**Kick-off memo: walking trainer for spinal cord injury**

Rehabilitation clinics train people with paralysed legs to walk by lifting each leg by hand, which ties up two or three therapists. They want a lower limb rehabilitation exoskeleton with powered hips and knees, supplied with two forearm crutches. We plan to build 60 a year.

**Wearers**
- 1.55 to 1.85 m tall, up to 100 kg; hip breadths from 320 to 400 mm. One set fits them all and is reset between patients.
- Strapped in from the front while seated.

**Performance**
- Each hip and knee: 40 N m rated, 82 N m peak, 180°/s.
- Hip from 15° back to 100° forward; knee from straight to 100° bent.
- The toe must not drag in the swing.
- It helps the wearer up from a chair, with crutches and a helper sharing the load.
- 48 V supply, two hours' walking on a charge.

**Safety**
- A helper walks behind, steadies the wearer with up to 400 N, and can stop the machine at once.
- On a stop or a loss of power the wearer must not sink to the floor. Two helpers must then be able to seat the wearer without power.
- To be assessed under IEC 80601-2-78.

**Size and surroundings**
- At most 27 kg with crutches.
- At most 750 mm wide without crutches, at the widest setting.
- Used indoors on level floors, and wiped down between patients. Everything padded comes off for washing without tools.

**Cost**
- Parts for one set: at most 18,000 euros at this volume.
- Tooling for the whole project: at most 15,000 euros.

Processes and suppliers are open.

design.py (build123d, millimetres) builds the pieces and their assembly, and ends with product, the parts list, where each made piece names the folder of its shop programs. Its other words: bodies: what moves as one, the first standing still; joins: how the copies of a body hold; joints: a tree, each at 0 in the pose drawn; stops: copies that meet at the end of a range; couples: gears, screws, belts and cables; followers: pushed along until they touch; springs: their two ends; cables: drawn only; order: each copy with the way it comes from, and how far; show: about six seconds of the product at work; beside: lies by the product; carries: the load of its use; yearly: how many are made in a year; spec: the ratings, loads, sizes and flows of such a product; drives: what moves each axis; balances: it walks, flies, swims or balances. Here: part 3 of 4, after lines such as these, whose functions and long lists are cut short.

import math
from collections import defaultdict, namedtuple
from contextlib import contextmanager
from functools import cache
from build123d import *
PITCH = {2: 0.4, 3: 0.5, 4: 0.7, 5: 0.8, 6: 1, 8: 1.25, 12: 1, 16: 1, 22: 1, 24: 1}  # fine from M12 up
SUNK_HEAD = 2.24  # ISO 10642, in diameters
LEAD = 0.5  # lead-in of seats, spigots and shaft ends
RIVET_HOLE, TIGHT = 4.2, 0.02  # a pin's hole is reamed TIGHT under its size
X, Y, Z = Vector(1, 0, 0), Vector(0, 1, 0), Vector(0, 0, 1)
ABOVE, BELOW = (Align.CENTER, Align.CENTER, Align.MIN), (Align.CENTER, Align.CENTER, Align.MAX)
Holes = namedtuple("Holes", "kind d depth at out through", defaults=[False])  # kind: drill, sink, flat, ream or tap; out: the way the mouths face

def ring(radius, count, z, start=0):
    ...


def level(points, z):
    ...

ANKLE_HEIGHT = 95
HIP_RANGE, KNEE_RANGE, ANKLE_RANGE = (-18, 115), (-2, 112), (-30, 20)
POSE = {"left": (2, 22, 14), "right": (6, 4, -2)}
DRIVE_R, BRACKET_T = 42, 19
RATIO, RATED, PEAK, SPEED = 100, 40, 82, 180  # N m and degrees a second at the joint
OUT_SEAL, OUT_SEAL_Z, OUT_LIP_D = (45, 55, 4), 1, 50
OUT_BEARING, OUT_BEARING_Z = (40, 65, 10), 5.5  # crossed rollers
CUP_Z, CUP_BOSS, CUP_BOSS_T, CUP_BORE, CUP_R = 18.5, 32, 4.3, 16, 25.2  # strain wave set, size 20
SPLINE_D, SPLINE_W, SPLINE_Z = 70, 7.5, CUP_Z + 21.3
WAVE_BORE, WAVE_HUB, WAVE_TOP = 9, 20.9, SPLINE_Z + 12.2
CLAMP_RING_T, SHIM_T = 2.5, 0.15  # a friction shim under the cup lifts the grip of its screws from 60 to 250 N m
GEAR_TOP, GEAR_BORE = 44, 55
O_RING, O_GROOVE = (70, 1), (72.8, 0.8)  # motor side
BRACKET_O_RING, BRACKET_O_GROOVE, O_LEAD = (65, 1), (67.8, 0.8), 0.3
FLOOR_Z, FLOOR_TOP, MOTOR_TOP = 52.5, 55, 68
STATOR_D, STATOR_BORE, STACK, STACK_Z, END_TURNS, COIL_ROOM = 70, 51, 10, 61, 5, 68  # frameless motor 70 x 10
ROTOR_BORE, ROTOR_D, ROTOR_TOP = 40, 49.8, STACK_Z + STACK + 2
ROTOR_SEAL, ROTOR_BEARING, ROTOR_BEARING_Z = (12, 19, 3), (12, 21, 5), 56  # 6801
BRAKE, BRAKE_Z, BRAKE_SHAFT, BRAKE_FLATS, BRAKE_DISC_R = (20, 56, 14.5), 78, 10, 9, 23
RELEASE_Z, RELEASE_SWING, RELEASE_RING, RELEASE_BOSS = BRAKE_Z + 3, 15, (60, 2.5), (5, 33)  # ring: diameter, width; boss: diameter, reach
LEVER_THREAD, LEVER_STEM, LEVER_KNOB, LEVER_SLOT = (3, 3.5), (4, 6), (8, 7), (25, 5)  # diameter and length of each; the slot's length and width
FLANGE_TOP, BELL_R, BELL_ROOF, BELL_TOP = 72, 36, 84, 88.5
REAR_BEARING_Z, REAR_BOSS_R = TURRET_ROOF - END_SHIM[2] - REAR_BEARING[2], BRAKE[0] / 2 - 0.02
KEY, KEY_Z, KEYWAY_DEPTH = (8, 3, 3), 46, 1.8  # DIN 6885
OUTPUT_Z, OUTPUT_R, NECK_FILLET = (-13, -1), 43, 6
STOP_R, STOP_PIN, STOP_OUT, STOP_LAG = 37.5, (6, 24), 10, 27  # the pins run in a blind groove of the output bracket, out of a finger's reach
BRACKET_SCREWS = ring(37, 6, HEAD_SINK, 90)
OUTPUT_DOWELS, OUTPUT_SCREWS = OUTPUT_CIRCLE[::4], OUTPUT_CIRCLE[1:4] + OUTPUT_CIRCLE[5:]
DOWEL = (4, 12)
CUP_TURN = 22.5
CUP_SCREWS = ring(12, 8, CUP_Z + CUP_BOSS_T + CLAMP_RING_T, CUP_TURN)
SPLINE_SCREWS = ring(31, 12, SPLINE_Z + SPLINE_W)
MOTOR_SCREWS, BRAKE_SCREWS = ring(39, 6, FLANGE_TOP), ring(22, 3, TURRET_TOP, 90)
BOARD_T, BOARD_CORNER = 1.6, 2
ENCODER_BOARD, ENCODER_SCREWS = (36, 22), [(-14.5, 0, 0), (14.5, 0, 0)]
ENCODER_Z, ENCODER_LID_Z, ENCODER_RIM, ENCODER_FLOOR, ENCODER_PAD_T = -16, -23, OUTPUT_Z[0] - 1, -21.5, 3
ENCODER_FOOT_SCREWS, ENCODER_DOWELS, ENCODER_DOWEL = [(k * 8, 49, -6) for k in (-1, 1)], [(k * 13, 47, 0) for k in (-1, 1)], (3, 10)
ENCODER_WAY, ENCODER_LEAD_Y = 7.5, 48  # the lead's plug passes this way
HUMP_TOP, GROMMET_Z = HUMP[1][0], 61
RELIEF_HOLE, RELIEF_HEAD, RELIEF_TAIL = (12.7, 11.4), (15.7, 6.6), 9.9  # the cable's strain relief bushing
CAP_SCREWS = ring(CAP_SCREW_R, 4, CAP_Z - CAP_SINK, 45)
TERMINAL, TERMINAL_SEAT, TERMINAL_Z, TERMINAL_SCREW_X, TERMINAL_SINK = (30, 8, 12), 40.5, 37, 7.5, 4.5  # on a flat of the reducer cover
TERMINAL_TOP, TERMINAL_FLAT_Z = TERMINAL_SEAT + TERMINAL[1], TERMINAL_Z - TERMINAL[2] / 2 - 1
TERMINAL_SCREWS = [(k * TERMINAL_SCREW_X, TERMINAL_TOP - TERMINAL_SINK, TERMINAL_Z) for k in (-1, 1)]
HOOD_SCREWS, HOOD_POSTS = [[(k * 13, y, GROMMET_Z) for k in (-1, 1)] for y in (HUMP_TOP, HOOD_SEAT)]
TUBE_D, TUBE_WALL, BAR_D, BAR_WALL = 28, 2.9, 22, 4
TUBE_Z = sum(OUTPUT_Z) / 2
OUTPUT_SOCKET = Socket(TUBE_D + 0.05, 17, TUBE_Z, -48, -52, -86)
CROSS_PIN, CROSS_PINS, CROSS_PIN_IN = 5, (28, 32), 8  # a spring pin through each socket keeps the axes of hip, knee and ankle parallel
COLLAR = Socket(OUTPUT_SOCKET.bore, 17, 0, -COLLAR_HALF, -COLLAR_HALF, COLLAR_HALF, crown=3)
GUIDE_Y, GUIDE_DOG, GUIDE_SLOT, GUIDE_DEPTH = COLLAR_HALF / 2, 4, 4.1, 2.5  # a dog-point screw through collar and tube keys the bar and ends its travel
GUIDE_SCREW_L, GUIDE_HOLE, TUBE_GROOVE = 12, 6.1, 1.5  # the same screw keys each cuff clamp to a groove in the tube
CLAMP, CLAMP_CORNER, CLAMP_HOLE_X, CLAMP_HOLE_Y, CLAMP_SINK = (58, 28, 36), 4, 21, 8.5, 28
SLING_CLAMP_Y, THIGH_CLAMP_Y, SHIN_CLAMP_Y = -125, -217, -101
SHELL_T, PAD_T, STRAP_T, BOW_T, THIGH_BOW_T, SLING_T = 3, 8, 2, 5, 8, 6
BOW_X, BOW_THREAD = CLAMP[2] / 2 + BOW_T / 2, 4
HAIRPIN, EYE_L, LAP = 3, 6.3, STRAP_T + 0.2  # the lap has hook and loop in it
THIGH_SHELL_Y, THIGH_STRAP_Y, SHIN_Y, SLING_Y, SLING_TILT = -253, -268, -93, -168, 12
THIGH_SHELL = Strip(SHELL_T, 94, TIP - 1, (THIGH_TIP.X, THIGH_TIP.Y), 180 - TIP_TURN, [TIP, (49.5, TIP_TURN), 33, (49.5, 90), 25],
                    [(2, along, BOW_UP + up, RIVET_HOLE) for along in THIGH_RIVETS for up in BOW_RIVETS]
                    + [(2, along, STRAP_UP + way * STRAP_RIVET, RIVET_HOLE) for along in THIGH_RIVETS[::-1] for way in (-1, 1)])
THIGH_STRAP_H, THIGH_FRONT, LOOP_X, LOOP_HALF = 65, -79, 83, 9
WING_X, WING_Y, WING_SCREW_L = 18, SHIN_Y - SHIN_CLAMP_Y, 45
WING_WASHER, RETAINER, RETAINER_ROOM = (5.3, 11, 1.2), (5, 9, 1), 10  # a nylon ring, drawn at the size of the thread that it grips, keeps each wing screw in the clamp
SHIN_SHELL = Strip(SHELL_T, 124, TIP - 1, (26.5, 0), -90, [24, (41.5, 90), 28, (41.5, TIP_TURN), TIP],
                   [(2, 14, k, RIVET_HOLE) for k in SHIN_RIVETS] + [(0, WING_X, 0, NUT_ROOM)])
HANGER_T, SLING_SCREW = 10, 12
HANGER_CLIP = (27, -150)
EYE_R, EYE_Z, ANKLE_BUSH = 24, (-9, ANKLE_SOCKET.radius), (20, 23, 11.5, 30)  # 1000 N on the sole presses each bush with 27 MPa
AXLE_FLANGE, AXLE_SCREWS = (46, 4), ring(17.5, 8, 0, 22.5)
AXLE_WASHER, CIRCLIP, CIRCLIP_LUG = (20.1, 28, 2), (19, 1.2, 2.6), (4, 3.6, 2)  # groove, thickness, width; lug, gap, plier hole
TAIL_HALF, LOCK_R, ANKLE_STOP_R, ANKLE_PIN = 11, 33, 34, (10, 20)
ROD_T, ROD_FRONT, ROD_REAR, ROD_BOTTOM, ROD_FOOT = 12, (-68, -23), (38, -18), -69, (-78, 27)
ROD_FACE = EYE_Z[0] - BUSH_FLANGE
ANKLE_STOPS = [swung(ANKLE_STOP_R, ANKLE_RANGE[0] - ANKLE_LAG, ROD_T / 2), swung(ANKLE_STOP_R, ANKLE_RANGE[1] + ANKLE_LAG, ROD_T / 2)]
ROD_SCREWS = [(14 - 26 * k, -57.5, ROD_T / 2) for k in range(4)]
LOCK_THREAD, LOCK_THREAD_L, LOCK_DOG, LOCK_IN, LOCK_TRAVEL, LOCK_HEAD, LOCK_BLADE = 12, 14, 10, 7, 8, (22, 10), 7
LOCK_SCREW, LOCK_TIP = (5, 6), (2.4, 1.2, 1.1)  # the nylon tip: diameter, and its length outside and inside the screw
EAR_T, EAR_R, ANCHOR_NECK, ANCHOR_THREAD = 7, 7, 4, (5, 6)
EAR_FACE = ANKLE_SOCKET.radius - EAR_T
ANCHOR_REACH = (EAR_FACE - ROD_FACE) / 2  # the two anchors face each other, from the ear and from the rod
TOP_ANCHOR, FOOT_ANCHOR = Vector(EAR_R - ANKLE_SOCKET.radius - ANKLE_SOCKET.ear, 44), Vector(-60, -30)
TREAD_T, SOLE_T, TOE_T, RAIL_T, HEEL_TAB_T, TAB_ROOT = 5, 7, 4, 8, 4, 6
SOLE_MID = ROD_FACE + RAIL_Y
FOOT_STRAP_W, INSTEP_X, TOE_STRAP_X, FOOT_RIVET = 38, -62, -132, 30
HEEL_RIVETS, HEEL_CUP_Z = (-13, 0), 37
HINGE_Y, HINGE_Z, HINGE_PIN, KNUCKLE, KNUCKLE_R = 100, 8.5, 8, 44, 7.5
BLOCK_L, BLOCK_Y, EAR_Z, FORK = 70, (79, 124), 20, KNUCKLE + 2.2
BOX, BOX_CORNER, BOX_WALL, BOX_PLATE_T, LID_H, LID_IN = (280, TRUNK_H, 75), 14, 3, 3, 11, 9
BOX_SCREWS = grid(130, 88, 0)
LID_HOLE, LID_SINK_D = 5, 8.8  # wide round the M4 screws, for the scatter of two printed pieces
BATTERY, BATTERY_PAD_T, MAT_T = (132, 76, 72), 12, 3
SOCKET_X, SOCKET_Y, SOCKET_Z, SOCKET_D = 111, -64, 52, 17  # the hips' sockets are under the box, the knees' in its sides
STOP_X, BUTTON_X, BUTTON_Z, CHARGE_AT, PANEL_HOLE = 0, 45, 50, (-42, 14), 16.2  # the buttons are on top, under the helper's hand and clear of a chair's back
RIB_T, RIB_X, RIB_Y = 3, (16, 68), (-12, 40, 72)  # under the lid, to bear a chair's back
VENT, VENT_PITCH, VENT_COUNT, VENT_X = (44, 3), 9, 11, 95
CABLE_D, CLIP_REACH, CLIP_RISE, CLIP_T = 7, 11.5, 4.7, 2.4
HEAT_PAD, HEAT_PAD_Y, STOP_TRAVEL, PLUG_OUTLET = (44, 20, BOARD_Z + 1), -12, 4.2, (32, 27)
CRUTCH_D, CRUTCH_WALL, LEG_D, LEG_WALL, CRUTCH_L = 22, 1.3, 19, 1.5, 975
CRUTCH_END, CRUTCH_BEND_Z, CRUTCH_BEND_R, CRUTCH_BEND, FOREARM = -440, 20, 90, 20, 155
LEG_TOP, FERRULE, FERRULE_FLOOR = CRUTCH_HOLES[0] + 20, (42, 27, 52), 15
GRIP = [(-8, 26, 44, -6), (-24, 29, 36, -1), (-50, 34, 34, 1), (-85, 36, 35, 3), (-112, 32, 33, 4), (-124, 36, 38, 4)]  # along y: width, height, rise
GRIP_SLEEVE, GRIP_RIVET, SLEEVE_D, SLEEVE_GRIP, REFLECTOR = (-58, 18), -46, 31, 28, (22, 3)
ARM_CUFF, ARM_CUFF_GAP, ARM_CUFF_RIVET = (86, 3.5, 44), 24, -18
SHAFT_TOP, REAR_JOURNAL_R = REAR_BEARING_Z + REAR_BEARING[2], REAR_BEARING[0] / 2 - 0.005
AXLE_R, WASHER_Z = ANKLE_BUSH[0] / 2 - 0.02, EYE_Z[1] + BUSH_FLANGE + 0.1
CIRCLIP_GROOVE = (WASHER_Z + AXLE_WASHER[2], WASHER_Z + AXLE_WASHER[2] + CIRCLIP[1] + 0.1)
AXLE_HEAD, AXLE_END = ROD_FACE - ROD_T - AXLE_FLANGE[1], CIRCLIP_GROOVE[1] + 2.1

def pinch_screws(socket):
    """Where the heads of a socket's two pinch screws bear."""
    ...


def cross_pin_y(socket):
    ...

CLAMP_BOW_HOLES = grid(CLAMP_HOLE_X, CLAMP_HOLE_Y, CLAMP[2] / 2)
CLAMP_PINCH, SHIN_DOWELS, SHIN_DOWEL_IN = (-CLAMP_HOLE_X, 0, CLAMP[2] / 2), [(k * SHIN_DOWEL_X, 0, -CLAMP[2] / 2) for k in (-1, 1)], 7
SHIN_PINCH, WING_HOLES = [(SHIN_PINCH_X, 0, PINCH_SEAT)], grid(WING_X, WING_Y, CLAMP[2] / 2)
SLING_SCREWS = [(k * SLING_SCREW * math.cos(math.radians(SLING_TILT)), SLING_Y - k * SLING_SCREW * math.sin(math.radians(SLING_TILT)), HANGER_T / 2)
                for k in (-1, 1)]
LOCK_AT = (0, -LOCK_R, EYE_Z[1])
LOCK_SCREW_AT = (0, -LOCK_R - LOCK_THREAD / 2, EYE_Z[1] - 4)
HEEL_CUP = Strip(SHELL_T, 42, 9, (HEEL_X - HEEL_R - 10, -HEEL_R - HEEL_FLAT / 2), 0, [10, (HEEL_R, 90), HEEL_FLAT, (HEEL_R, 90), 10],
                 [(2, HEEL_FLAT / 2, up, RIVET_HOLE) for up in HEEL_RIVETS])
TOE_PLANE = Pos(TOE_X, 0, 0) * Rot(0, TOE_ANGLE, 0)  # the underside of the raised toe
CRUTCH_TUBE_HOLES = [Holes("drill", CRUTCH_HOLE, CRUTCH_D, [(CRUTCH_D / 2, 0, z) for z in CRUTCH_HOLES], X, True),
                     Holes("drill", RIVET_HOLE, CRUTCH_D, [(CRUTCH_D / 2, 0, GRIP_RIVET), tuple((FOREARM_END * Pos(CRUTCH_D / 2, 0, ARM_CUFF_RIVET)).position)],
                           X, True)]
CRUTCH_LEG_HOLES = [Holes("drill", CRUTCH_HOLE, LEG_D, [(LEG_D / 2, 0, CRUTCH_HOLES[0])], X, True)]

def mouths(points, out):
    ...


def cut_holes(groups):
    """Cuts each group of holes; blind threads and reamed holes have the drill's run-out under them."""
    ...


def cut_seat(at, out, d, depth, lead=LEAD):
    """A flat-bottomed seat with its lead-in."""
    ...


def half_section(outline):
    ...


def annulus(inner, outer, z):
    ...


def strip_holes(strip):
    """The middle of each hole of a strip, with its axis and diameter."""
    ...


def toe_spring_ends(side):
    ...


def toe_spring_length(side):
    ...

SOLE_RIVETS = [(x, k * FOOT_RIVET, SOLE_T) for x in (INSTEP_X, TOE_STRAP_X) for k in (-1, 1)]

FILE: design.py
def make_box_lid():
    with BuildPart() as part:
        for wall, mode in ((0, Mode.ADD), (BOX_WALL, Mode.SUBTRACT)):
            for z, inset in ((0, 0), (LID_H - wall, LID_IN / 3)):
                with BuildSketch(Plane.XY.offset(z)):
                    RectangleRounded(BOX[0] - 2 * (inset + wall), BOX[1] - 2 * (inset + wall), BOX_CORNER - wall)
            loft(mode=mode)
            if not wall:
                fillet(part.edges().group_by(Axis.Z)[-1], 4)
        with Locations(*BOX_SCREWS):
            Cylinder(6, LID_H - BOX_WALL, align=ABOVE)
        with BuildSketch():
            top = BOX[1] / 2 - BOX_WALL + 0.2
            for x, start in zip(RIB_X, (RIB_Y[0], -top)):
                with Locations((-x, start), (x, start)):
                    Rectangle(RIB_T, top - start, align=(Align.CENTER, Align.MIN))
            with Locations(*[(0, y) for y in RIB_Y]):
                Rectangle(2 * RIB_X[1], RIB_T)
        extrude(amount=LID_H - BOX_WALL)
        with BuildSketch(Plane.XY.offset(LID_H)):
            with Locations((-VENT_X, 0), (VENT_X, 0)):
                with GridLocations(0, VENT_PITCH, 1, VENT_COUNT):
                    SlotOverall(*VENT)
        extrude(amount=-BOX_WALL, mode=Mode.SUBTRACT)
        cut_holes([Holes("drill", LID_HOLE, LID_H, level(BOX_SCREWS, LID_H), Z), Holes("flat", LID_SINK_D, LID_H - 4, level(BOX_SCREWS, LID_H), Z),
                   Holes("drill", PANEL_HOLE, BOX_WALL, level([CHARGE_AT], LID_H), Z)])
    return part.part


def battery_pad_outline():
    with BuildSketch() as outline:
        RectangleRounded(BATTERY[0] - 20, BATTERY[1] - 26, 6)
    return outline.sketch


def make_battery_pad():
    with BuildPart() as part:
        extrude(battery_pad_outline(), BATTERY_PAD_T, dir=-Z)
    return part.part


def make_battery_mat():
    with BuildPart() as part:
        extrude(battery_pad_outline(), MAT_T)
    return part.part


# ================================================================ Crutch
def make_crutch_tube():
    with BuildPart() as part:
        with BuildLine(Plane.YZ) as path:
            Line((0, CRUTCH_END), (0, CRUTCH_BEND_Z))
            JernArc((0, CRUTCH_BEND_Z), (0, 1), CRUTCH_BEND_R, -CRUTCH_BEND)
            PolarLine((CRUTCH_BEND_R * (1 - math.cos(math.radians(CRUTCH_BEND))), CRUTCH_BEND_Z + CRUTCH_BEND_R * math.sin(math.radians(CRUTCH_BEND))), FOREARM,
                      90 - CRUTCH_BEND)
        sweep(annulus(CRUTCH_D / 2 - CRUTCH_WALL, CRUTCH_D / 2, CRUTCH_END), path.line)
        cut_holes(CRUTCH_TUBE_HOLES)
    return part.part


def make_crutch_leg():
    with BuildPart() as part:
        extrude(annulus(LEG_D / 2 - LEG_WALL, LEG_D / 2, FERRULE_FLOOR - CRUTCH_L), LEG_TOP + CRUTCH_L - FERRULE_FLOOR)
        cut_holes(CRUTCH_LEG_HOLES)
    return part.part


def make_crutch_collar():
    with BuildPart() as part:
        revolve(half_section([(LEG_D / 2 + 0.2, -12), (LEG_D / 2 + 2, -12), (CRUTCH_D / 2 + 2.5, 0), (CRUTCH_D / 2 + 2.5, 16, 1),
                              (CRUTCH_D / 2 + 0.15, 16, LEAD), (CRUTCH_D / 2 + 0.15, 0), (LEG_D / 2 + 0.2, 0)]), Axis.Z)
    return part.part


def cut_rivet_seats(z):
    cut_holes([Holes("drill", RIVET_HOLE, SLEEVE_D, [(SLEEVE_D / 2, 0, z)], X)] + [Holes("flat", 9, 3, [(k * (SLEEVE_GRIP / 2 + 3), 0, z)], X * k)
            for k in (-1, 1)])


def make_crutch_grip():
    nose = Vector(0, GRIP[-1][0], GRIP[-1][3])
    with BuildPart() as part:
        for y, width, height, rise in GRIP:
            with BuildSketch(Plane((0, y, rise), x_dir=X, z_dir=-Y)):
                Ellipse(width / 2 - (3 if y == GRIP[0][0] else 0), height / 2)
        loft()
        fillet(part.edges().group_by(Axis.Y)[0], 3)
        revolve(half_section([(0, GRIP_SLEEVE[0]), (SLEEVE_D / 2, GRIP_SLEEVE[0], 2), (SLEEVE_D / 2, GRIP_SLEEVE[1], 2), (0, GRIP_SLEEVE[1])]), Axis.Z)
        cut_seat((0, 0, GRIP_SLEEVE[1]), Z, CRUTCH_D + 0.3, GRIP_SLEEVE[1] - GRIP_SLEEVE[0])
        cut_holes([Holes("flat", REFLECTOR[0] + 0.3, REFLECTOR[1] - 1, [nose], -Y), Holes("drill", 17, 85, [nose], -Y)])
        cut_rivet_seats(GRIP_RIVET)
    return part.part


def make_arm_cuff():
    """An open ring round the forearm, on a sleeve over the tube's end."""
    width, wall, height = ARM_CUFF
    middle = -width / 2 - CRUTCH_D / 2 - 4
    with BuildPart() as part:
        with BuildSketch():
            with Locations((0, middle)):
                Circle(width / 2 + wall)
                Circle(width / 2, mode=Mode.SUBTRACT)
        extrude(amount=height / 2, both=True)
        with BuildSketch(Plane((0, middle, 0), x_dir=X, z_dir=-Y)):  # the opening, with round tips
            Rectangle(width + 8, height + 2)
            with Locations(*[(k * (ARM_CUFF_GAP / 2 + width / 2), 0) for k in (-1, 1)]):
                RectangleRounded(width, height - 0.2, 16, mode=Mode.SUBTRACT)
        extrude(amount=width, mode=Mode.SUBTRACT)
        revolve(half_section([(0, -34), (SLEEVE_D / 2, -34, 2), (SLEEVE_D / 2, 8, 5), (0, 8)]), Axis.Z)
        cut_seat((0, 0, -34), -Z, CRUTCH_D + 0.3, 34)
        cut_rivet_seats(ARM_CUFF_RIVET)
    return part.part


# ================================================================ Bought parts
def cut_key_socket(z, across, depth):
    with BuildSketch(Plane.XY.offset(z)) as hexagon:
        RegularPolygon(across / 2, 6, major_radius=False)
    extrude(hexagon.sketch, -depth, mode=Mode.SUBTRACT)


def make_cap_screw(d, length):
    head, key = {2: (3.8, 1.5), 3: (5.5, 2.5), 4: (7, 3), 5: (8.5, 4), 6: (10, 5), 8: (13, 6)}[d]
    with BuildPart() as part:
        revolve(half_section([(0, -length), (d / 2, -length, d / 10), (d / 2, 0), (head / 2, 0), (head / 2, d, d / 10), (0, d)]), Axis.Z)
        cut_key_socket(d, key, 0.55 * d)
    return part.part


def make_button_screw(d, length):
    head, height, key = {3: (5.7, 1.65, 2), 4: (7.6, 2.2, 2.5), 5: (9.5, 2.75, 3), 6: (10.5, 3.3, 4), 8: (14, 4.4, 5)}[d]
    with BuildPart() as part:
        with BuildSketch(Plane.XZ):
            with BuildLine():
                Polyline((0.21 * head, height), (0, height), (0, -length), (0.4 * d, -length), (d / 2, 0.1 * d - length), (d / 2, 0), (head / 2, 0),
                         (head / 2, 0.15 * height))
                RadiusArc((head / 2, 0.15 * height), (0.21 * head, height), -0.7 * head)
            make_face()
        revolve(axis=Axis.Z)
        cut_key_socket(height, key, 0.6 * height)
    return part.part


def turned(outline):
    with BuildPart() as part:
        revolve(half_section(outline), Axis.Z)
    return part.part


def make_sunk_screw(d, length):
    head, key = SUNK_HEAD * d, {4: 2.5, 8: 5}[d]
    with BuildPart() as part:
        revolve(half_section([(0, -length), (d / 2, -length, d / 10), (d / 2, (d - head) / 2), (head / 2, 0), (0, 0)]), Axis.Z)
        cut_key_socket(0, key, 0.44 * d)
    return part.part


def make_ring(bore, outside, width, edge=0):
    corner = [edge] if edge else []
    return turned([(bore / 2, 0, *corner), (outside / 2, 0, *corner), (outside / 2, width, *corner), (bore / 2, width, *corner)])


def make_pin(d, length):
    return turned([(0, 0), (d / 2, 0, 0.3), (d / 2, length, 0.3), (0, length)])


def make_insert(d, length):
    return turned([(d / 2, -length), (d / 2 + 0.5, -length), (d / 2 + 0.5, 0), (d / 2, 0)])


def make_nut(d, across, height, collar=0):
    with BuildPart() as part:
        with BuildSketch():
            RegularPolygon(across / 2, 6, major_radius=False)
        extrude(amount=height)
        if collar:
            Cylinder(0.45 * across, height + collar, align=ABOVE)
        Cylinder(d / 2, height + collar, align=ABOVE, mode=Mode.SUBTRACT)
    return part.part


def make_rivet(grip):
    with BuildPart() as part:
        with BuildSketch(Plane.XZ):
            with BuildLine():
                RadiusArc((0, 2.4), (3.5, 0), 3.8)
                Polyline((3.5, 0), (2, 0), (2, -grip), (3.5, -grip))
                RadiusArc((3.5, -grip), (0, -grip - 2.4), 3.8)
                Line((0, -grip - 2.4), (0, 2.4))
            make_face()
        revolve(axis=Axis.Z)
    return part.part


def make_inner_ring(bore, outside, width):
    return make_ring(bore, bore + 0.32 * (outside - bore), width, 0.3)


def make_outer_ring(bore, outside, width):
    return make_ring(bore + 0.36 * (outside - bore), outside, width, 0.3)


def make_crossed_roller_ring(outer):
    bore, outside, width = OUT_BEARING
    track, roller, middle = 26, 2.7, width / 2
    if outer:
        return turned([(track + 0.25, 0), (outside / 2, 0, LEAD), (outside / 2, width, LEAD), (track + 0.25, width), (track + 0.25, middle + roller),
                       (track + 0.25 + roller, middle), (track + 0.25, middle - roller)])
    return turned([(bore / 2, 0, LEAD), (track - 0.25, 0), (track - 0.25, middle - roller), (track, middle - roller), (track + roller, middle),
                   (track, middle + roller), (track - 0.25, middle + roller),
                   (track - 0.25, width), (bore / 2, width, LEAD)])


def make_lip_seal(bore, outside, width):
    return turned([(bore / 2 + 1, 0), (outside / 2, 0, 0.3), (outside / 2, width), (outside / 2 - 1, width), (outside / 2 - 1, 1), (bore / 2 + 1.5, 1),
                   (bore / 2 + 0.8, width - 0.8), (bore / 2, width - 1), (bore / 2, width - 1.5)])


def make_o_ring(bore, cord):
    with BuildPart() as part:
        Torus((bore + cord) / 2, cord / 2)
    return part.part


def make_dowel(d, length):
    return turned([(0, 0), (d / 2, 0, 0.3), (d / 2, length - 0.2 * d), (0.45 * d, length), (0, length)])


def make_friction_shim():
    with BuildPart() as part:
        extrude(annulus(CUP_BORE / 2 + 0.1, CUP_BOSS / 2, 0), SHIM_T)
        cut_holes([Holes("drill", 3.5, SHIM_T, level(CUP_SCREWS, SHIM_T), Z)])
    return part.part


def make_brake_body():
    """Magnet body with coil and springs, armature and end plate."""
    bore, outside, length = BRAKE
    with BuildPart() as part:
        revolve(half_section([(bore / 2, 0), (outside / 2, 0, 0.3), (outside / 2, length, LEAD), (bore / 2, length, LEAD), (bore / 2, 4.2),
                              (BRAKE_DISC_R + 0.5, 4.2), (BRAKE_DISC_R + 0.5, 1.5), (bore / 2, 1.5)]), Axis.Z)
        cut_holes([Holes("drill", 3, 5, level(BRAKE_SCREWS, length), Z)])
    return part.part


def make_brake_disc():
    with BuildPart() as part:
        revolve(half_section([(0, 0.5), (8, 0.5), (8, 1.7), (BRAKE_DISC_R, 1.7), (BRAKE_DISC_R, 4), (8, 4), (8, 6.5, LEAD), (0, 6.5)]), Axis.Z)
        with BuildSketch():
            Circle(BRAKE_SHAFT / 2)
            Rectangle(BRAKE_SHAFT, BRAKE_FLATS, mode=Mode.INTERSECT)
        extrude(amount=BRAKE[2], mode=Mode.SUBTRACT)
    return part.part


def make_brake_release():
    (outside, width), (boss, reach) = RELEASE_RING, RELEASE_BOSS
    with BuildPart() as part:
        Cylinder(outside / 2, width)
        with Locations(*mouths([(0, -reach, 0)], -Y)):
            Cylinder(boss / 2, reach, align=BELOW)
        Cylinder(BRAKE[1] / 2 + 0.05, boss + 1, mode=Mode.SUBTRACT)
        cut_holes([Holes("drill", LEVER_THREAD[0], LEVER_THREAD[1] + 0.8, [(0, -reach, 0)], -Y)])
    return part.part


def make_release_lever():
    (d, length), (stem, neck), (knob, height) = LEVER_THREAD, LEVER_STEM, LEVER_KNOB
    return turned([(0, -length), (d / 2, -length, 0.3), (d / 2, 0), (stem / 2, 0), (stem / 2, neck), (knob / 2, neck, 1), (knob / 2, neck + height, 1.5),
                   (0, neck + height)])


def make_spring_pin(length):
    with BuildPart() as part:
        revolve(half_section([(CROSS_PIN / 2 - 1, -length), (CROSS_PIN / 2, -length, LEAD), (CROSS_PIN / 2, 0, LEAD), (CROSS_PIN / 2 - 1, 0)]), Axis.Z)
        Box(0.6, CROSS_PIN, length, align=(Align.CENTER, Align.MAX, Align.MAX), mode=Mode.SUBTRACT)
    return part.part


def make_circlip():
    (groove, thickness, width), (lug, gap, hole) = CIRCLIP, CIRCLIP_LUG
    inner, across = groove / 2, (gap + lug) / 2
    with BuildPart() as part:
        with BuildSketch():
            with Locations((0, 0.2 * width)):
                Circle(inner + 0.8 * width)
            with Locations((-across, -0.6 * inner), (across, -0.6 * inner)):
                Rectangle(lug, inner + lug, align=(Align.CENTER, Align.MAX))
            Circle(inner + lug, mode=Mode.INTERSECT)
            Circle(inner, mode=Mode.SUBTRACT)
            Rectangle(gap, inner + 2 * lug, align=(Align.CENTER, Align.MAX), mode=Mode.SUBTRACT)
            with Locations(*[(k * across, -math.sqrt((inner + lug - hole) ** 2 - across ** 2)) for k in (-1, 1)]):
                Circle(hole / 2, mode=Mode.SUBTRACT)
        extrude(amount=thickness)
    return part.part


def make_spring_anchor():
    (d, length), neck = ANCHOR_THREAD, ANCHOR_NECK / 2
    with BuildPart() as part:
        revolve(half_section([(0, -length), (d / 2, -length, LEAD), (d / 2, ANCHOR_REACH - 1.5), (neck, ANCHOR_REACH - 1.5), (neck, ANCHOR_REACH + 1.5),
                              (3.5, ANCHOR_REACH + 1.5), (3.5, ANCHOR_REACH + 3, LEAD), (0, ANCHOR_REACH + 3)]), Axis.Z)
        with BuildSketch():
            RegularPolygon(4, 6, major_radius=False)
        extrude(amount=3)
    return part.part


def make_lock_screw():
    (d, length), (tip, out, inside) = LOCK_SCREW, LOCK_TIP
    with BuildPart() as part:
        with Locations((0, 0, out)):
            Cylinder(d / 2, length - out, align=ABOVE)
        chamfer(part.edges().filter_by(GeomType.CIRCLE), 0.6 * PITCH[d])
        Cylinder(tip / 2, out + inside, align=ABOVE, mode=Mode.SUBTRACT)
        cut_key_socket(length, 2.5, 2)
    return part.part


def make_lock_screw_tip():
    tip, out, inside = LOCK_TIP
    with BuildPart() as part:
        Cylinder(tip / 2, out + inside, align=ABOVE)
        chamfer(part.edges().sort_by(Axis.Z)[0], 0.08 * tip)
    return part.part


def make_circular_spline():
    with BuildPart() as part:
        revolve(half_section([(CUP_R + 0.25, 0), (SPLINE_D / 2, 0, 0.7), (SPLINE_D / 2, SPLINE_W, 0.7), (CUP_R + 0.25, SPLINE_W)]), Axis.Z)
        cut_holes([Holes("drill", 3.5, SPLINE_W, level(SPLINE_SCREWS, SPLINE_W), Z)])
    return part.part


def make_flexspline():
    rim, top, boss = SPLINE_Z - CUP_Z, SPLINE_Z + SPLINE_W - CUP_Z, CUP_BOSS / 2
    with BuildPart() as part:
        revolve(half_section([(CUP_BORE / 2, 0, 0.3), (boss, 0), (boss, 0.3), (CUP_R - 0.3, 0.3, 2.1), (CUP_R - 0.3, rim - 0.6), (CUP_R, rim), (CUP_R, top),
                              (CUP_R - 0.9, top), (CUP_R - 0.9, 0.9, 1.8), (boss, 0.9),
                              (boss, CUP_BOSS_T), (CUP_BORE / 2, CUP_BOSS_T)]), Axis.Z)
        cut_holes([Holes("drill", 3.5, CUP_BOSS_T, ring(12, 8, CUP_BOSS_T), Z)])
    return part.part


def make_wave_generator():
    top, plug = WAVE_TOP - SPLINE_Z, SPLINE_W - 0.3
    with BuildPart() as part:
        revolve(half_section([(WAVE_BORE / 2, 0), (CUP_R - 1.1, 0, 0.3), (CUP_R - 1.1, plug), (22.2, plug), (22.2, 5), (19.4, 5), (19.4, plug),
                              (WAVE_HUB / 2, plug), (WAVE_HUB / 2, top), (WAVE_BORE / 2, top, 0.3)]), Axis.Z)
        Box(KEY[1], WAVE_BORE / 2 + 1.4, top, align=(Align.CENTER, Align.MIN, Align.MIN), mode=Mode.SUBTRACT)
    return part.part


def make_key():
    with BuildPart() as part:
        with BuildSketch():
            SlotOverall(*KEY[:2])
        extrude(amount=KEY[2])
    return part.part


def make_stator():
    with BuildPart() as part:
        extrude(annulus(STATOR_BORE / 2, STATOR_D / 2, 0), STACK)
        chamfer(part.edges().group_by(SortBy.LENGTH)[-1], 0.3)
        with Locations((0, 0, STACK / 2)), PolarLocations(STATOR_BORE / 2, 18):
            Box(2.4, 1.2, STACK, mode=Mode.SUBTRACT)
    return part.part


def make_windings():
    inner, outer = STATOR_BORE / 2 + 1.3, STATOR_D / 2 - 2
    with BuildPart() as part:
        for foot, top in ((0, -END_TURNS), (STACK, STACK + END_TURNS)):
            revolve(half_section([(inner, foot), (outer, foot), (outer, top, 1.5), (inner, top, 1.5)]), Axis.Z)
            with Locations((0, 0, top)), PolarLocations((inner + outer) / 2, 18):
                Box(outer - inner + 2, 1, 1.5 * END_TURNS, mode=Mode.SUBTRACT)
    return part.part


def make_hall_board():
    with BuildPart() as part:
        extrude(annulus(STATOR_BORE / 2 + 0.4, STATOR_D / 2 - 3, STACK + END_TURNS), 1.2)
        Box(STATOR_D, STATOR_D, STATOR_D, align=(Align.CENTER, Align.MIN, Align.CENTER), mode=Mode.SUBTRACT)
        with Locations((0, 0, STACK + 0.2)), PolarLocations(STATOR_BORE / 2 + 0.65, 3, 258, 24, endpoint=True):
            Box(1, 2.8, END_TURNS + 0.6, align=ABOVE)
    return part.part


def make_rotor():
    with BuildPart() as part:
        revolve(half_section([(ROTOR_BORE / 2, -2, 0.3), (ROTOR_D / 2, -2), (ROTOR_D / 2, STACK + 2), (ROTOR_BORE / 2, STACK + 2, 0.3)]), Axis.Z)
        with Locations((0, 0, STACK / 2)), PolarLocations(ROTOR_D / 2, 20):
            Box(5.4, 0.5, STACK + 4, mode=Mode.SUBTRACT)
    return part.part


def make_block(size, edge):
    with BuildPart() as part:
        Box(*size, align=ABOVE)
        fillet(part.edges().filter_by(Axis.Z), edge)
    return part.part


def make_terminal_block():
    screws = [(k * TERMINAL_SCREW_X, 0, 0) for k in (-1, 1)]
    with BuildPart() as part:
        Box(TERMINAL[0], TERMINAL[2], TERMINAL[1], align=BELOW)
        cut_holes([Holes("drill", 3.2, TERMINAL[1], screws, Z), Holes("flat", 6, TERMINAL_SINK, screws, Z)])
    return part.part


def make_strain_relief():
    (hole, flats), (head, height), panel = RELIEF_HOLE, RELIEF_HEAD, 2.5
    with BuildPart() as part:
        revolve(half_section([(CABLE_D / 2, 0), (hole / 2 - 0.1, 0), (hole / 2 - 0.1, -panel), (hole / 2 + 0.5, -panel), (hole / 2 - 0.9, -RELIEF_TAIL),
                              (CABLE_D / 2, -RELIEF_TAIL)]), Axis.Z)
        Box(head, flats - 0.2, 2 * RELIEF_TAIL, mode=Mode.INTERSECT)
        with BuildSketch():
            Circle(head / 2)
            Rectangle(head, flats + 2.4, mode=Mode.INTERSECT)
            Circle(CABLE_D / 2, mode=Mode.SUBTRACT)
        extrude(amount=height)
        fillet(part.faces().sort_by(Axis.Z)[-1].outer_wire().edges(), 0.8)
        Box(head, 0.3, RELIEF_TAIL, align=BELOW, mode=Mode.SUBTRACT)
    return part.part


def make_cable_clip():
    with BuildPart() as part:
        with BuildSketch(Plane.XZ):
            with Locations((0, CLIP_RISE)):
                Circle(CLIP_RISE)
            Rectangle(CLIP_REACH + 5, CLIP_T, align=Align.MIN)
            with Locations((0, CLIP_RISE)):
                Circle(CABLE_D / 2, mode=Mode.SUBTRACT)
        extrude(amount=5, both=True)
        cut_holes([Holes("drill", 4.4, CLIP_T, [(CLIP_REACH, 0, CLIP_T)], Z)])
    return part.part


def make_guide_screw():
    with BuildPart() as part:
        revolve(half_section([(0, -GUIDE_SCREW_L), (GUIDE_DOG / 2, -GUIDE_SCREW_L, 0.3), (GUIDE_DOG / 2, 3 - GUIDE_SCREW_L),
                              (3, 3 - GUIDE_SCREW_L, LEAD), (3, 0, LEAD), (0, 0)]), Axis.Z)
        cut_key_socket(0, 3, 3)
    return part.part


def make_wing_screw():
    with BuildPart() as part:
        revolve(half_section([(0, -WING_SCREW_L), (2.5, -WING_SCREW_L, LEAD), (2.5, 0), (5.5, 0), (4.5, 6.5), (0, 6.5)]), Axis.Z)
        with BuildSketch(Plane.YZ):
            for way in (-1, 1):
                with Locations((way * 5.9, 6.4)):
                    SlotCenterToCenter(7, 8, rotation=way * 40)
        extrude(amount=1.4, both=True)
    return part.part


def make_hinge_pin():
    with BuildPart() as part:
        revolve(half_section([(0, -BLOCK_L - 11), (3, -BLOCK_L - 11, LEAD), (3, -BLOCK_L), (HINGE_PIN / 2 - 0.015, -BLOCK_L, 0.3), (HINGE_PIN / 2 - 0.015, 0),
                              (6.5, 0), (6.5, 5.5, LEAD), (0, 5.5)]), Axis.Z)
        cut_key_socket(5.5, 4, 3.3)
    return part.part


def make_bush(bore, outside, length, flange):
    wall = (outside - bore) / 2
    return turned([(bore / 2, wall - length), (outside / 2, wall - length, 0.3), (outside / 2, 0), (flange / 2, 0), (flange / 2, wall), (bore / 2, wall, LEAD)])


def make_strap_loop(half, width):
    """A rectangular loop of round section, its bars 2 x half apart."""
    with BuildPart() as part:
        with BuildSketch():
            RectangleRounded(2 * half + 4, width + 8.2, 4.5)
            RectangleRounded(2 * half - 4, width + 0.2, 0.5, mode=Mode.SUBTRACT)
        extrude(amount=2, both=True)
        fillet(part.faces().filter_by(Axis.Z).edges(), 1.99)
    return part.part


def make_panel_socket(d, keys):
    with BuildPart() as part:
        revolve(half_section([(0, -18), (d / 2 - 1.5, -18), (d / 2 - 1.5, -9), (d / 2, -9), (d / 2, 0), (d / 2 + 2, 0), (d / 2 + 2, 2), (d / 2, 2),
                              (d / 2, 11, LEAD), (d / 2 - 1.5, 11), (d / 2 - 1.5, 3), (0, 3)]), Axis.Z)
        with Locations((0, 0, 3)), Locations(*[Rot(0, 0, angle) * Pos(d / 2 - 1.5, 0) for angle in keys]):
            Box(2, 2, 8, align=ABOVE)
    return part.part


def make_angled_plug(keys):
    r = SOCKET_D / 2
    with BuildPart() as part:
        revolve(half_section([(r, 3), (r + 2, 3, LEAD), (r + 2, 16, LEAD), (r, 16), (r, 36, 3), (0, 36), (0, 11), (r, 11)]), Axis.Z)
        with Locations(Plane((0, 0, PLUG_OUTLET[1]), z_dir=X)):
            Cone(7.5, 5.5, PLUG_OUTLET[0], align=ABOVE)
        with BuildSketch(Plane.XY.offset(3)):  # the insert, with its keyways
            Circle(r - 1.7)
            with Locations(*[Rot(0, 0, angle) * Pos(r - 1.5, 0) for angle in keys]):
                Rectangle(2.4, 2.4, mode=Mode.SUBTRACT)
        extrude(amount=8)
    return part.part


def make_stop_body():
    return turned([(0, -28), (7.5, -28), (7.5, -9.5), (8, -9.5), (8, 0), (10, 0), (10, 5, 1), (6.7, 5), (6.7, 0), (0, 0)])


def make_stop_head():
    with BuildPart() as part:
        revolve(half_section([(0, STOP_TRAVEL), (6.6, STOP_TRAVEL), (6.6, 13), (15, 13, 1), (15, 27), (0, 27)]), Axis.Z)
        fillet(part.edges().group_by(Axis.Z)[-1], 7)
    return part.part


def make_power_button():
    return turned([(0, -26), (7, -26), (7, -15), (8, -15), (8, 0), (9, 0), (9, 2, 0.8), (6.3, 2), (6.3, 1.5), (6, 1.5), (6, 2.3), (0, 2.3)])


def make_ferrule():
    foot, neck, height = FERRULE
    return turned([(0, 2), (foot / 2 - 7, 0), (foot / 2, 0, 3), (foot / 2, 12), (neck / 2 + 2, 28), (neck / 2, height, 2), (LEG_D / 2 - 0.3, height),
                   (LEG_D / 2 - 0.3, FERRULE_FLOOR), (0, FERRULE_FLOOR)])


def make_snap_button():
    leaf = 6.6
    with BuildPart() as part:
        with BuildSketch(Plane.XZ):
            with BuildLine():
                FilletPolyline((leaf, 5), (leaf, -5), (2.4, -33), (-2.4, -33), (-leaf, -5), (-leaf, 5), radius=1.8)
            trace(line_width=0.5)
        extrude(amount=4, both=True)
        with Locations(*mouths([(leaf, 0, 0)], X), *mouths([(-leaf, 0, 0)], -X)):
            Cylinder(3, LEG_D / 2 + 4.2 - leaf, align=ABOVE)
        fillet(part.edges().group_by(Axis.X)[0] + part.edges().group_by(Axis.X)[-1], 2.4)
    return part.part


def make_clinch_nut():
    return turned([(2.5, -0.9), (3.2, -0.9), (3.2, 0), (4.35, 0), (4.35, 2), (2.5, 2)])


# ================================================================ Where each copy stands, and the order in which it is fitted
PLACES, BODIES, STEPS = defaultdict(list), defaultdict(list, frame=[]), [[]]
JOINS, JOINTS, STOPS, COUPLES, FOLLOWERS, SPRINGS, DRIVES, CABLES, FASTENERS = [], [], [], [], [], [], [], [], {}
SIDES = ("left", "right")
HERE = [Location()]


class Frame(namedtuple("Frame", "place body side")):
    """A place on a body, stated for the left side; on the right side it is mirrored."""

    def __mul__(self, move):
        return self._replace(place=self.place * Location(move))

    def on(self, body):
        return self._replace(body=f"{self.side} {body}")

    def seen(self, v):
        return Vector(-v.X if self.side == "right" else v.X, v.Y, v.Z)

    def point(self, *p):
        return [round(c, 3) for c in self.seen((self.place * Pos(*p)).position)]

    def way(self, v):
        return [round(c, 5) for c in self.seen(Plane(self.place).from_local_coords(Vector(v)) - self.place.position)]

    def axis(self, v):
        return self.way(-v if self.side == "right" else v)

    def location(self, flip):
        """flip: the piece's own axis that its mirror image turns round."""
        plane = Plane(self.place)
        x, z = [self.seen(v) * (-1 if self.side == "right" and flip == own else 1) for v, own in ((plane.x_dir, X), (plane.z_dir, Z))]
        return Location(Plane(self.seen(plane.origin), x_dir=x, z_dir=z))


def stand(piece, frame, spots=HERE, flip=X):
    names = []
    for spot in spots:
        PLACES[piece].append((frame * spot).location(flip))
        names.append(f"{piece}-{len(PLACES[piece])}")
    BODIES[frame.body] += names
    return names


def step(names, frame, way, travel):
    """way: where the copies come from, several moves outward, or how they are laid in place."""
    if isinstance(way, str):
        how = {"in_place": way}
    elif isinstance(way, list):
        how = {"path": [frame.way(move) for move in way]}
    else:
        how = {"from": frame.way(way), "travel": travel} if way else {}
    STEPS[-1].append({"put": names, **how})


def put(piece, frame, way=None, travel=0, spots=HERE, flip=X, **joins):
    """Fits copies of a piece in one step; joins name the kind of join and the copy that it holds to."""
    names = stand(piece, frame, spots, flip)
    step(names, frame, way, travel)
    JOINS.extend([name, other, kind] for kind, other in joins.items() for name in names)
    return names if len(names) > 1 else names[0]


@contextmanager
def aside(name, frame, way, travel):
    """What is put within is built on the bench, and then fitted as one."""
    STEPS.append([])
    yield
    steps = STEPS.pop()
    STEPS[-1].append({"group": name, "steps": steps})
    step(["@" + name], frame, way, travel)


def screw(head, d, length, frame, seats, out, beyond=12):
    piece = f"{head} screw M{d}x{length}"
    standard = {"Cap": "ISO4762", "Button": "ISO7380", "Sunk": "ISO10642"}[head]
    FASTENERS[piece] = {"bought": f"{standard} M{d}x{length}", "finish": "blackened steel"}
    return put(piece, frame, out, length + beyond, mouths(seats, out))


def rivet(frame, holes, thickness, grip, over):
    """Rivets through holes of a strip, with their heads on its inner face and their ends set over another piece."""
    piece = f"Rivet 4x{grip}"
    FASTENERS[piece] = {"bought": f"RIVET 4x{grip}", "material": "aluminium 5052-H32", "finish": "aluminium"}
    for at, axis, _ in holes:
        put(piece, frame, axis, grip + 6, mouths([at + axis * (thickness / 2)], axis), stake=over)


def bearing(kind, fixed, turning, way, travel):
    rings = stand(f"{kind} outer ring", fixed) + stand(f"{kind} inner ring", turning)
    step(rings, fixed, way, travel)
    return rings


def joint(name, kind, fixed, moving, axis, span=None, stops=(), **words):
    name = f"{fixed.side} {name}"
    JOINTS.append({"name": name, "type": kind, "on": fixed.body, "moves": moving.body, "at": fixed.point(0, 0, 0),
                   "axis": fixed.axis(axis) if kind == "hinge" else fixed.way(axis),
                   **({"range": list(span)} if span else {}), **words})
    STOPS.extend({"joint": name, "at": end, "between": list(pair)} for end, pair in zip(span or (), stops) if pair)
    return name


def cable(d, colour, *through):
    """through: a frame, a point in it and the cable's direction there."""
    CABLES.append({"d": d, "finish": f"{colour} rubber", "through": [[frame.body, frame.point(*at), frame.way(Vector(way).normalized())]
                                                                     for frame, at, way in through]})


def raised(side):
    """Lengths are set, and the free joints swing, with the foot off the floor."""
    return {f"{side} hip": 60}


def up(z):
    return Pos(0, 0, z)


def plan(y):
    """The plane of a cuff, at a height on its link."""
    return Location(Plane((0, y, TUBE_Z), x_dir=-Z, z_dir=-Y))

def fit_motor(name, fixed, rotor, release):
    with aside(f"{name} motor", fixed, Z, 30):
        housing = put("Motor housing", fixed)
        put("Rotor seal", fixed * Plane((0, 0, FLOOR_Z + ROTOR_SEAL[2]), x_dir=X, z_dir=-Z), -Z, 25, press=housing)
        stator = [stand(piece, fixed * up(STACK_Z))[0] for piece in ("Stator", "Windings", "Hall board")]
        step(stator, fixed, Z, 20)
        with aside(f"{name} rotor", fixed, Z, 45):
            shaft = put("Rotor shaft", rotor)
            magnets = put("Rotor", rotor * up(STACK_Z), -Z, 40, glue=shaft)
            front = bearing("Rotor bearing", fixed * up(ROTOR_BEARING_Z), rotor * up(ROTOR_BEARING_Z), -Z, 25)  # pressed on by its inner ring; the outer slides home
            put("Key", rotor * Plane((0, WAVE_BORE / 2 - KEYWAY_DEPTH, KEY_Z), x_dir=Z, z_dir=Y), Z, 30, flip=Y, press=shaft)
        wave = put("Wave generator", rotor * up(SPLINE_Z), -Z, 20)
        put("End washer", rotor * up(SPLINE_Z - 1), -Z, 5)
        end_screw = screw("Cap", 3, 8, rotor, [(0, 0, SPLINE_Z - 1)], -Z)  # only holds the hub on: the key takes the torque
    with aside(f"{name} brake", fixed, Z, 30):
        cover = put("Motor cover", fixed)
        put("End shim", fixed * up(SHAFT_TOP), -Z, 25)
        rear = bearing("Rear bearing", fixed * up(REAR_BEARING_Z), rotor * up(REAR_BEARING_Z), -Z, 25)  # pressed in by its outer ring; the inner slides on the shaft
        brake = stand("Brake", fixed * up(BRAKE_Z)) + stand("Brake release", release)
        step(brake + stand("Brake disc", rotor * up(BRAKE_Z)), fixed, -Z, 25)
        screw("Button", 3, 6, fixed, BRAKE_SCREWS, Z)
    JOINS.extend([[stator[0], housing, "glue"], [front[1], shaft, "press"], [rear[0], cover, "press"], [end_screw, shaft, "glue"]])
    screw("Button", 3, 35, fixed, MOTOR_SCREWS, Z)
    return stator[0], magnets, wave, brake


def fit_encoder_and_covers(name, bracket, fixed):
    put("Terminal block", fixed, Y, 15, [Plane((0, TERMINAL_TOP, TERMINAL_Z), x_dir=X, z_dir=Y)])
    screw("Cap", 3, 8, fixed, TERMINAL_SCREWS, Y)
    put("Encoder dowel", fixed, -Z, 25, mouths(level(ENCODER_DOWELS, -ENCODER_DOWEL[1] / 2), Z), press=bracket)
    with aside(f"{name} encoder", fixed, -Z, 30):
        lid = put("Encoder cover", fixed)
        put("Encoder board", fixed * up(ENCODER_Z - BOARD_T), Z, 25)
        screw("Cap", 2, 5, fixed, level(ENCODER_SCREWS, ENCODER_Z), Z, 20)
    screw("Cap", 3, 12, fixed, ENCODER_FOOT_SCREWS, -Z, 22)
    put("Encoder pad", fixed * up(ENCODER_LID_Z), -Z, 10, glue=lid)  # by glued hook and loop tape, thin and within the pad's 3 mm, so that it can be washed
    with aside(f"{name} cover", fixed, Z, 70):
        cover = put("Joint cover", fixed)
        put("Insert M3", fixed, Y, 12, mouths(HOOD_POSTS, Y), press=cover)  # knurled, and pressed in hot
    screw("Button", 3, 6, fixed, CAP_SCREWS, Z)
    with aside(f"{name} hood", fixed, Z, 75):
        hood = put("Terminal hood", fixed)
        put("Strain relief", fixed * Plane((0, HUMP_TOP, GROMMET_Z), x_dir=X, z_dir=Y), Z, 14, snap=hood)
    screw("Button", 3, 20, fixed, HOOD_SCREWS, Y)
    y, front, rear = TERMINAL_SEAT + TERMINAL[1] / 2, TERMINAL_Z - TERMINAL[2] / 2, TERMINAL_Z + TERMINAL[2] / 2
    cable(4, "black", (fixed, (0, HUMP_TOP - RELIEF_TAIL, GROMMET_Z), -Y), (fixed, (0, y + 2, GROMMET_Z - 8), -Z), (fixed, (0, y + 1, rear), -Z))
    for d, colour, x, ends in ((3, "red", 4, [((4, 30, STACK_Z + STACK + END_TURNS + 1), -Y)]),  # phases
                               (1.5, "blue", -2.8, [((-2.8, BRAKE[1] / 2, BELL_ROOF - 0.9), -Y)]),  # brake
                               (1.5, "grey", -4.5, [((-4.5, 32, 77.5), (-1, -1, 0)), ((-22, 22, 78), (-1, -1, 0)), ((-30.5, 0, 77.5), -Y)])):  # Hall sensors
        cable(d, colour, (fixed, (x, y, rear), Z), (fixed, (x, y, 68), Z), (fixed, (x, 38, 75.5), (0, -1, 0.3)), *[(fixed, at, way) for at, way in ends])
    for x, colour in ((-0.8, "red"), (0.8, "black")):  # supply and data to the joint's encoder, each a twisted pair
        cable(1.5, colour, (fixed, (x, y + 1, front), -Z), (fixed, (x, ENCODER_LEAD_Y, BRACKET_T - 2), -Z), (fixed, (x, ENCODER_LEAD_Y, -10), -Z),
              (fixed, (x, ENCODER_LEAD_Y - 9, -19), -Y), (fixed, (x, 9, ENCODER_Z - BOARD_T - 1), -Y))


def fit_drive(name, bracket, fixed, moving, axis, span, pose, stops):
    """Builds a hip's or knee's drive on its bracket; gives the output bracket."""
    rotor, label = fixed.on(f"{name} rotor"), f"{fixed.side} {name}"
    pins = put("Stop pin", fixed, -Z, 30, mouths(level(stops, -STOP_OUT), Z), press=bracket)
    put("Output seal", fixed * up(OUT_SEAL_Z), Z, 35, press=bracket)
    bearing("Output bearing", fixed * up(OUT_BEARING_Z), moving * up(OUT_BEARING_Z), Z, 30)
    for kind, frame in (("Outer", fixed), ("Inner", moving)):
        put(f"{kind} shim", frame * up(OUT_BEARING_Z + OUT_BEARING[2]), Z, 15)
    shaft = put("Output shaft", moving, Z, 35)
    put("Bracket O-ring", fixed * up(BRACKET_T - BRACKET_O_GROOVE[1] / 2), Z, 12)
    put("Reducer cover", fixed, Z, 25)
    screw("Cap", 4, 25, fixed, BRACKET_SCREWS, -Z, 18)
    put("Dowel", moving, -Z, 25, mouths(level(OUTPUT_DOWELS, 0), Z), press=shaft)
    output = put(f"Output bracket {fixed.side}", moving, -Z, 25)
    screw("Cap", 4, 20, moving, OUTPUT_SCREWS, -Z, 18)
    put("Encoder magnet", moving * up(OUTPUT_Z[0]), -Z, 15, glue=output)
    put("Friction shim", moving * up(CUP_Z - SHIM_T), Z, 35)
    cup = put("Flexspline", moving * up(CUP_Z) * Rot(0, 0, CUP_TURN), Z, 35)
    put("Clamp ring", moving * up(CUP_Z + CUP_BOSS_T), Z, 30)
    screw("Cap", 3, 12, moving, CUP_SCREWS, Z, 25)
    put("Circular spline", fixed * up(SPLINE_Z), Z, 15)
    screw("Cap", 3, 14, fixed, SPLINE_SCREWS, Z)
    put("O-ring", fixed * up(GEAR_TOP - O_GROOVE[1] / 2), Z, 12)
    release = (fixed * up(RELEASE_Z)).on(f"{name} release")
    stator, magnets, wave, brake = fit_motor(label, fixed, rotor, release)
    fit_encoder_and_covers(label, bracket, fixed)
    put("Release lever", release, -Y, 20, mouths([(0, -RELEASE_BOSS[1], 0)], -Y))
    joint(f"{name} release", "hinge", fixed * up(RELEASE_Z), release, Z, (-RELEASE_SWING, RELEASE_SWING), holds_by=brake)
    joint(name, "hinge", fixed, moving, axis, [end - pose for end in span], [(output, pin) for pin in pins])
    COUPLES.append({"follows": joint(f"{name} rotor", "hinge", fixed, rotor, axis), "drive": label, "ratio": -RATIO, "between": [wave, cup], "unit": True})
    DRIVES.append({"joint": label, "by": [stator, magnets], "rated": RATED, "peak": PEAK, "speed": SPEED, "brake": True})
    return output


def pinch(frame, socket, slit, *held):
    screw("Cap", 5, 20, frame, pinch_screws(socket), Z)
    JOINS.extend([slit, piece, "clamp"] for piece in held)


def cross_pin(frame, socket, bracket):
    length = max(size for size in CROSS_PINS if size <= 2 * socket.radius)
    put(f"Cross pin {CROSS_PIN}x{length}", frame, -Z, 40, mouths([(0, cross_pin_y(socket), socket.centre - length / 2)], -Z), press=bracket)


def fit_tube(link, output, frame, length, groove, clamps):
    """The outer tube of a thigh or shank, with its cuff clamps and its collar. groove: the side that the clamps are keyed on."""
    end = OUTPUT_SOCKET.floor - length
    tube = put(f"{link} tube", frame, -Y, 45, [Plane((0, OUTPUT_SOCKET.floor, TUBE_Z), x_dir=groove.cross(-Y), z_dir=-Y)])
    cross_pin(frame, OUTPUT_SOCKET, output)
    pinch(frame, OUTPUT_SOCKET, output, tube)
    blocks = []
    for piece, place in clamps:
        blocks.append(put(piece, frame, -Y, place.position.Y - end + CLAMP[1], [place], Y, clamp=tube))
        put("Guide screw", frame * place, X, 25, mouths([(TUBE_D / 2 - TUBE_GROOVE + GUIDE_SCREW_L + 0.1, 0, 0)], X))
    return blocks[-1], put(f"Length collar {frame.side}", frame * Pos(0, end, TUBE_Z), -Y, 25, clamp=tube)


def fit_bar(link, frame, slit, socket):
    bar = put(f"{link} bar", frame, Y, 45, [Plane((0, socket.floor, socket.centre), x_dir=-X, z_dir=Y)])
    cross_pin(frame, socket, slit)
    pinch(frame, socket, slit, bar)
    return bar


def set_length(link, upper, lower, tube_length, collar, bar, length, span):
    frame = upper * Pos(0, OUTPUT_SOCKET.floor - tube_length, TUBE_Z)
    guide = put("Guide screw", frame * Pos(0, GUIDE_Y, BAR_D / 2 - GUIDE_DEPTH + GUIDE_SCREW_L + 0.3), Z, 15)
    pinch(frame, COLLAR, collar)  # the lower screw clamps the bar, and is slackened to set the length
    joint(f"{link} length", "slide", frame, lower, -Y, [end - length for end in span], [(bar, guide)] * 2, holds_by=[collar, bar], after=raised(upper.side))


def fit_foot(ankle):
    side, pose = ankle.side, POSE[ankle.side][2]
    foot = (ankle * Rot(0, 0, -pose)).on("foot")
    support = put(f"Ankle support {side}", ankle)
    for z, out in zip(EYE_Z, (-Z, Z)):
        put("Ankle bush", ankle, out, 20, mouths([(0, 0, z)], out), press=support)
    sole = foot * Plane((0, TREAD_T - ANKLE_HEIGHT, SOLE_MID), x_dir=X, z_dir=Y)
    with aside(f"{side} ankle rod", foot, -Z, 45):
        rod = put("Ankle rod", foot * up(ROD_FACE - ROD_T / 2), flip=Z)
        axle = put("Ankle axle", foot, -Z, 50, press=rod)
        screw("Sunk", 4, 12, foot, level(AXLE_SCREWS, AXLE_HEAD), -Z)
        pins = put("Ankle pin", foot, Z, 45, mouths(level(ANKLE_STOPS, ROD_FACE - ROD_T + ANKLE_PIN[1]), -Z), press=rod)
    put("Axle washer", foot * up(WASHER_Z), Z, 10)
    put("Circlip", foot * up(CIRCLIP_GROOVE[0]), Z, 10, snap=axle)
    lock = ankle * Pos(LOCK_AT) * up(LOCK_TRAVEL)  # open
    cap = put("Lock cap", lock.on("lock"), Z, 30)
    keeper = [stand(piece, ankle, mouths([LOCK_SCREW_AT], -Y))[0] for piece in ("Lock screw", "Lock screw tip")]
    step(keeper, ankle, -Y, 12)  # its tip drags on the cap's thread, and keeps the cap open or shut
    put("Spring anchor", ankle, -Z, 12, mouths([TOP_ANCHOR + Z * EAR_FACE], -Z))
    put("Spring anchor", foot, Z, 12, mouths([FOOT_ANCHOR + Z * ROD_FACE], Z))
    top, bottom = toe_spring_ends(side)
    hooked = ankle * Plane(top, x_dir=Z.cross(top - bottom), z_dir=bottom - top)
    spring = put(f"Toe spring {side}", hooked, X, 30, flip=Y)
    SPRINGS.append({"copy": spring, "from": [ankle.body, hooked.point(0, 0, 0)], "to": [foot.body, hooked.point(0, 0, toe_spring_length(side))]})
    with aside(f"{side} sole", foot, -Y, 110):
        plate = put(f"Sole plate {side}", sole)
        straps = [put(piece, sole * Plane((x, 0, SOLE_T + STRAP_T), x_dir=Y, z_dir=X), "wound", flip=Z)
                  for piece, x in (("Instep strap", INSTEP_X), ("Toe strap", TOE_STRAP_X))]
        rivet(sole * up(STRAP_T), [(Vector(at), Z, RIVET_HOLE) for at in SOLE_RIVETS], 0, SOLE_T + STRAP_T, plate)
        tie = put("Tie strap", sole * Plane.XZ, Y, 45, flip=Z)
        JOINS.extend([tie, strap, "sew"] for strap in straps)  # to the lap that lies on top, so that the three open as one
        put("Heel cup", sole * up(HEEL_CUP_Z), Z, 110, flip=Y)
        rivet(sole * up(HEEL_CUP_Z), strip_holes(HEEL_CUP), SHELL_T, SHELL_T + HEEL_TAB_T, plate)
        for piece, place in (("Heel tread", Pos()), ("Arch tread", Pos()), ("Toe tread", TOE_PLANE)):
            put(piece, sole * place, -Z, 20, flip=Y, glue=plate)
    screw("Button", 8, 20, foot, level(ROD_SCREWS, ROD_FACE + RAIL_T), Z, 25)
    swing = joint("ankle", "hinge", ankle, foot, -Z, [end - pose for end in ANKLE_RANGE], [(support, pin) for pin in pins], after=raised(side))
    turns = [360 * travel / PITCH[LOCK_THREAD] for travel in (LOCK_TRAVEL - LOCK_THREAD_L - 1, LOCK_TRAVEL)]  # off its thread, and home
    joint("ankle lock", "screw", lock, lock.on("lock"), -Z, turns, [None, (cap, support)], pitch=PITCH[LOCK_THREAD],
          comes_out=True, holds_by=[keeper[1], cap], after={**raised(side), swing: -pose})
    return support


def fit_clip(frame):
    put("Cable clip", frame, Z, 15, flip=Y)
    screw("Button", 4, 10, frame, [(CLIP_REACH, 0, CLIP_T)], Z, 6)
    return frame


def screw_cuff(clamp):
    """Through the clamp, so that a cuff comes off with its shell and straps on."""
    screw("Cap", BOW_THREAD, 16, clamp, level(CLAMP_BOW_HOLES, CLAMP[2] / 2 - CLAMP_SINK), Z, CLAMP_SINK)


def fit_sling(thigh, clamp):
    hanger = thigh * up(TUBE_Z + CLAMP[2] / 2 + HANGER_T / 2)
    sling = thigh * Pos(0, SLING_Y) * Rot(0, 0, -SLING_TILT) * plan(0)
    with aside(f"{thigh.side} hanger", thigh, Z, 30):
        put("Sling hanger", hanger, flip=Z)
        clip = fit_clip(hanger * Plane((HANGER_CLIP[0] + CLIP_REACH, HANGER_CLIP[1], -HANGER_T / 2), x_dir=-X, z_dir=-Z))
    screw_cuff(thigh * clamp)
    shell = put("Sling shell", sling, -X, 130, flip=Z)
    screw("Button", 5, 16, hanger, level(SLING_SCREWS, HANGER_T / 2 + SLING_T), Z)
    put("Sling cover", sling, "wound", flip=Z, glue=shell)  # cover and pad hold by glued hook and loop tape, and peel off the screws
    put("Sling pad", sling, -Y, 20, flip=Z, glue=shell)
    return clip


def fit_thigh_cuff(thigh, clamp):
    bow, cuff, straps = thigh * plan(THIGH_CLAMP_Y), thigh * plan(THIGH_SHELL_Y), thigh * plan(THIGH_STRAP_Y)
    arm = put(f"Thigh bow {thigh.side}", bow, -Z, 30, flip=Z)
    screw_cuff(thigh * clamp)
    shell = put(f"Thigh shell {thigh.side}", cuff, -Y, 130, flip=Z)
    rivet(cuff, strip_holes(THIGH_SHELL)[:4], SHELL_T, SHELL_T + THIGH_BOW_T, arm)
    loop = put("Strap loop", straps * Plane((LOOP_X, THIGH_FRONT - HAIRPIN, 0), x_dir=X, z_dir=Y), -Z, 30, flip=Y)
    ends = []
    for piece, first in (("Outer strap", 4), ("Inner strap", 6)):  # no knot: each turns back round the loop and closes with hook and loop
        ends.append(put(piece, straps, "threaded", flip=Z, tie=loop))
        rivet(cuff, strip_holes(THIGH_SHELL)[first:first + 2], SHELL_T, SHELL_T + STRAP_T, ends[-1])
    put("Loop pad", straps, Y, 20, flip=Z, sew=ends[0])
    put("Thigh pad", cuff, -Y, 30, flip=Z, glue=shell)  # by glued hook and loop tape, so that it can be washed


def fit_shin_cuff(shank, clamp, block):
    cuff, seat, wings = shank * plan(SHIN_Y), shank * clamp, [at for at in WING_HOLES if at[1] < 0]
    screw("Cap", 5, 20, seat, SHIN_PINCH, Z)
    put("Dowel", seat, -Z, 15, mouths(level(SHIN_DOWELS, SHIN_DOWEL_IN - CLAMP[2] / 2 - DOWEL[1]), Z), press=block)
    put("Spring washer M5", seat, Z, 10, mouths(wings, Z))
    for at, wing in zip(wings, put("Wing screw", seat * up(WING_WASHER[2]), Z, 55, [Pos(at) for at in wings])):
        put("Retaining washer", seat * Pos(at) * up(LEAD - CLAMP[2]), -Z, 15, press=wing)
    with aside(f"{shank.side} shin cuff", shank, -Z, 60):
        arm = put("Shin bow", cuff, flip=Z)
        put("Clinch nut", seat, -Z, 12, mouths(level(wings, -CLAMP[2] / 2 - BOW_T), -Z), press=arm)
        put("Shin strap", cuff, "wound", flip=Z)
        shell = put("Shin shell", cuff, -Z, 130, flip=Z)
        rivet(cuff, strip_holes(SHIN_SHELL)[:2], SHELL_T, SHELL_T + STRAP_T + BOW_T, arm)
        put("Shin pad", cuff, -Z, 150, flip=Z, glue=shell)  # by glued hook and loop tape
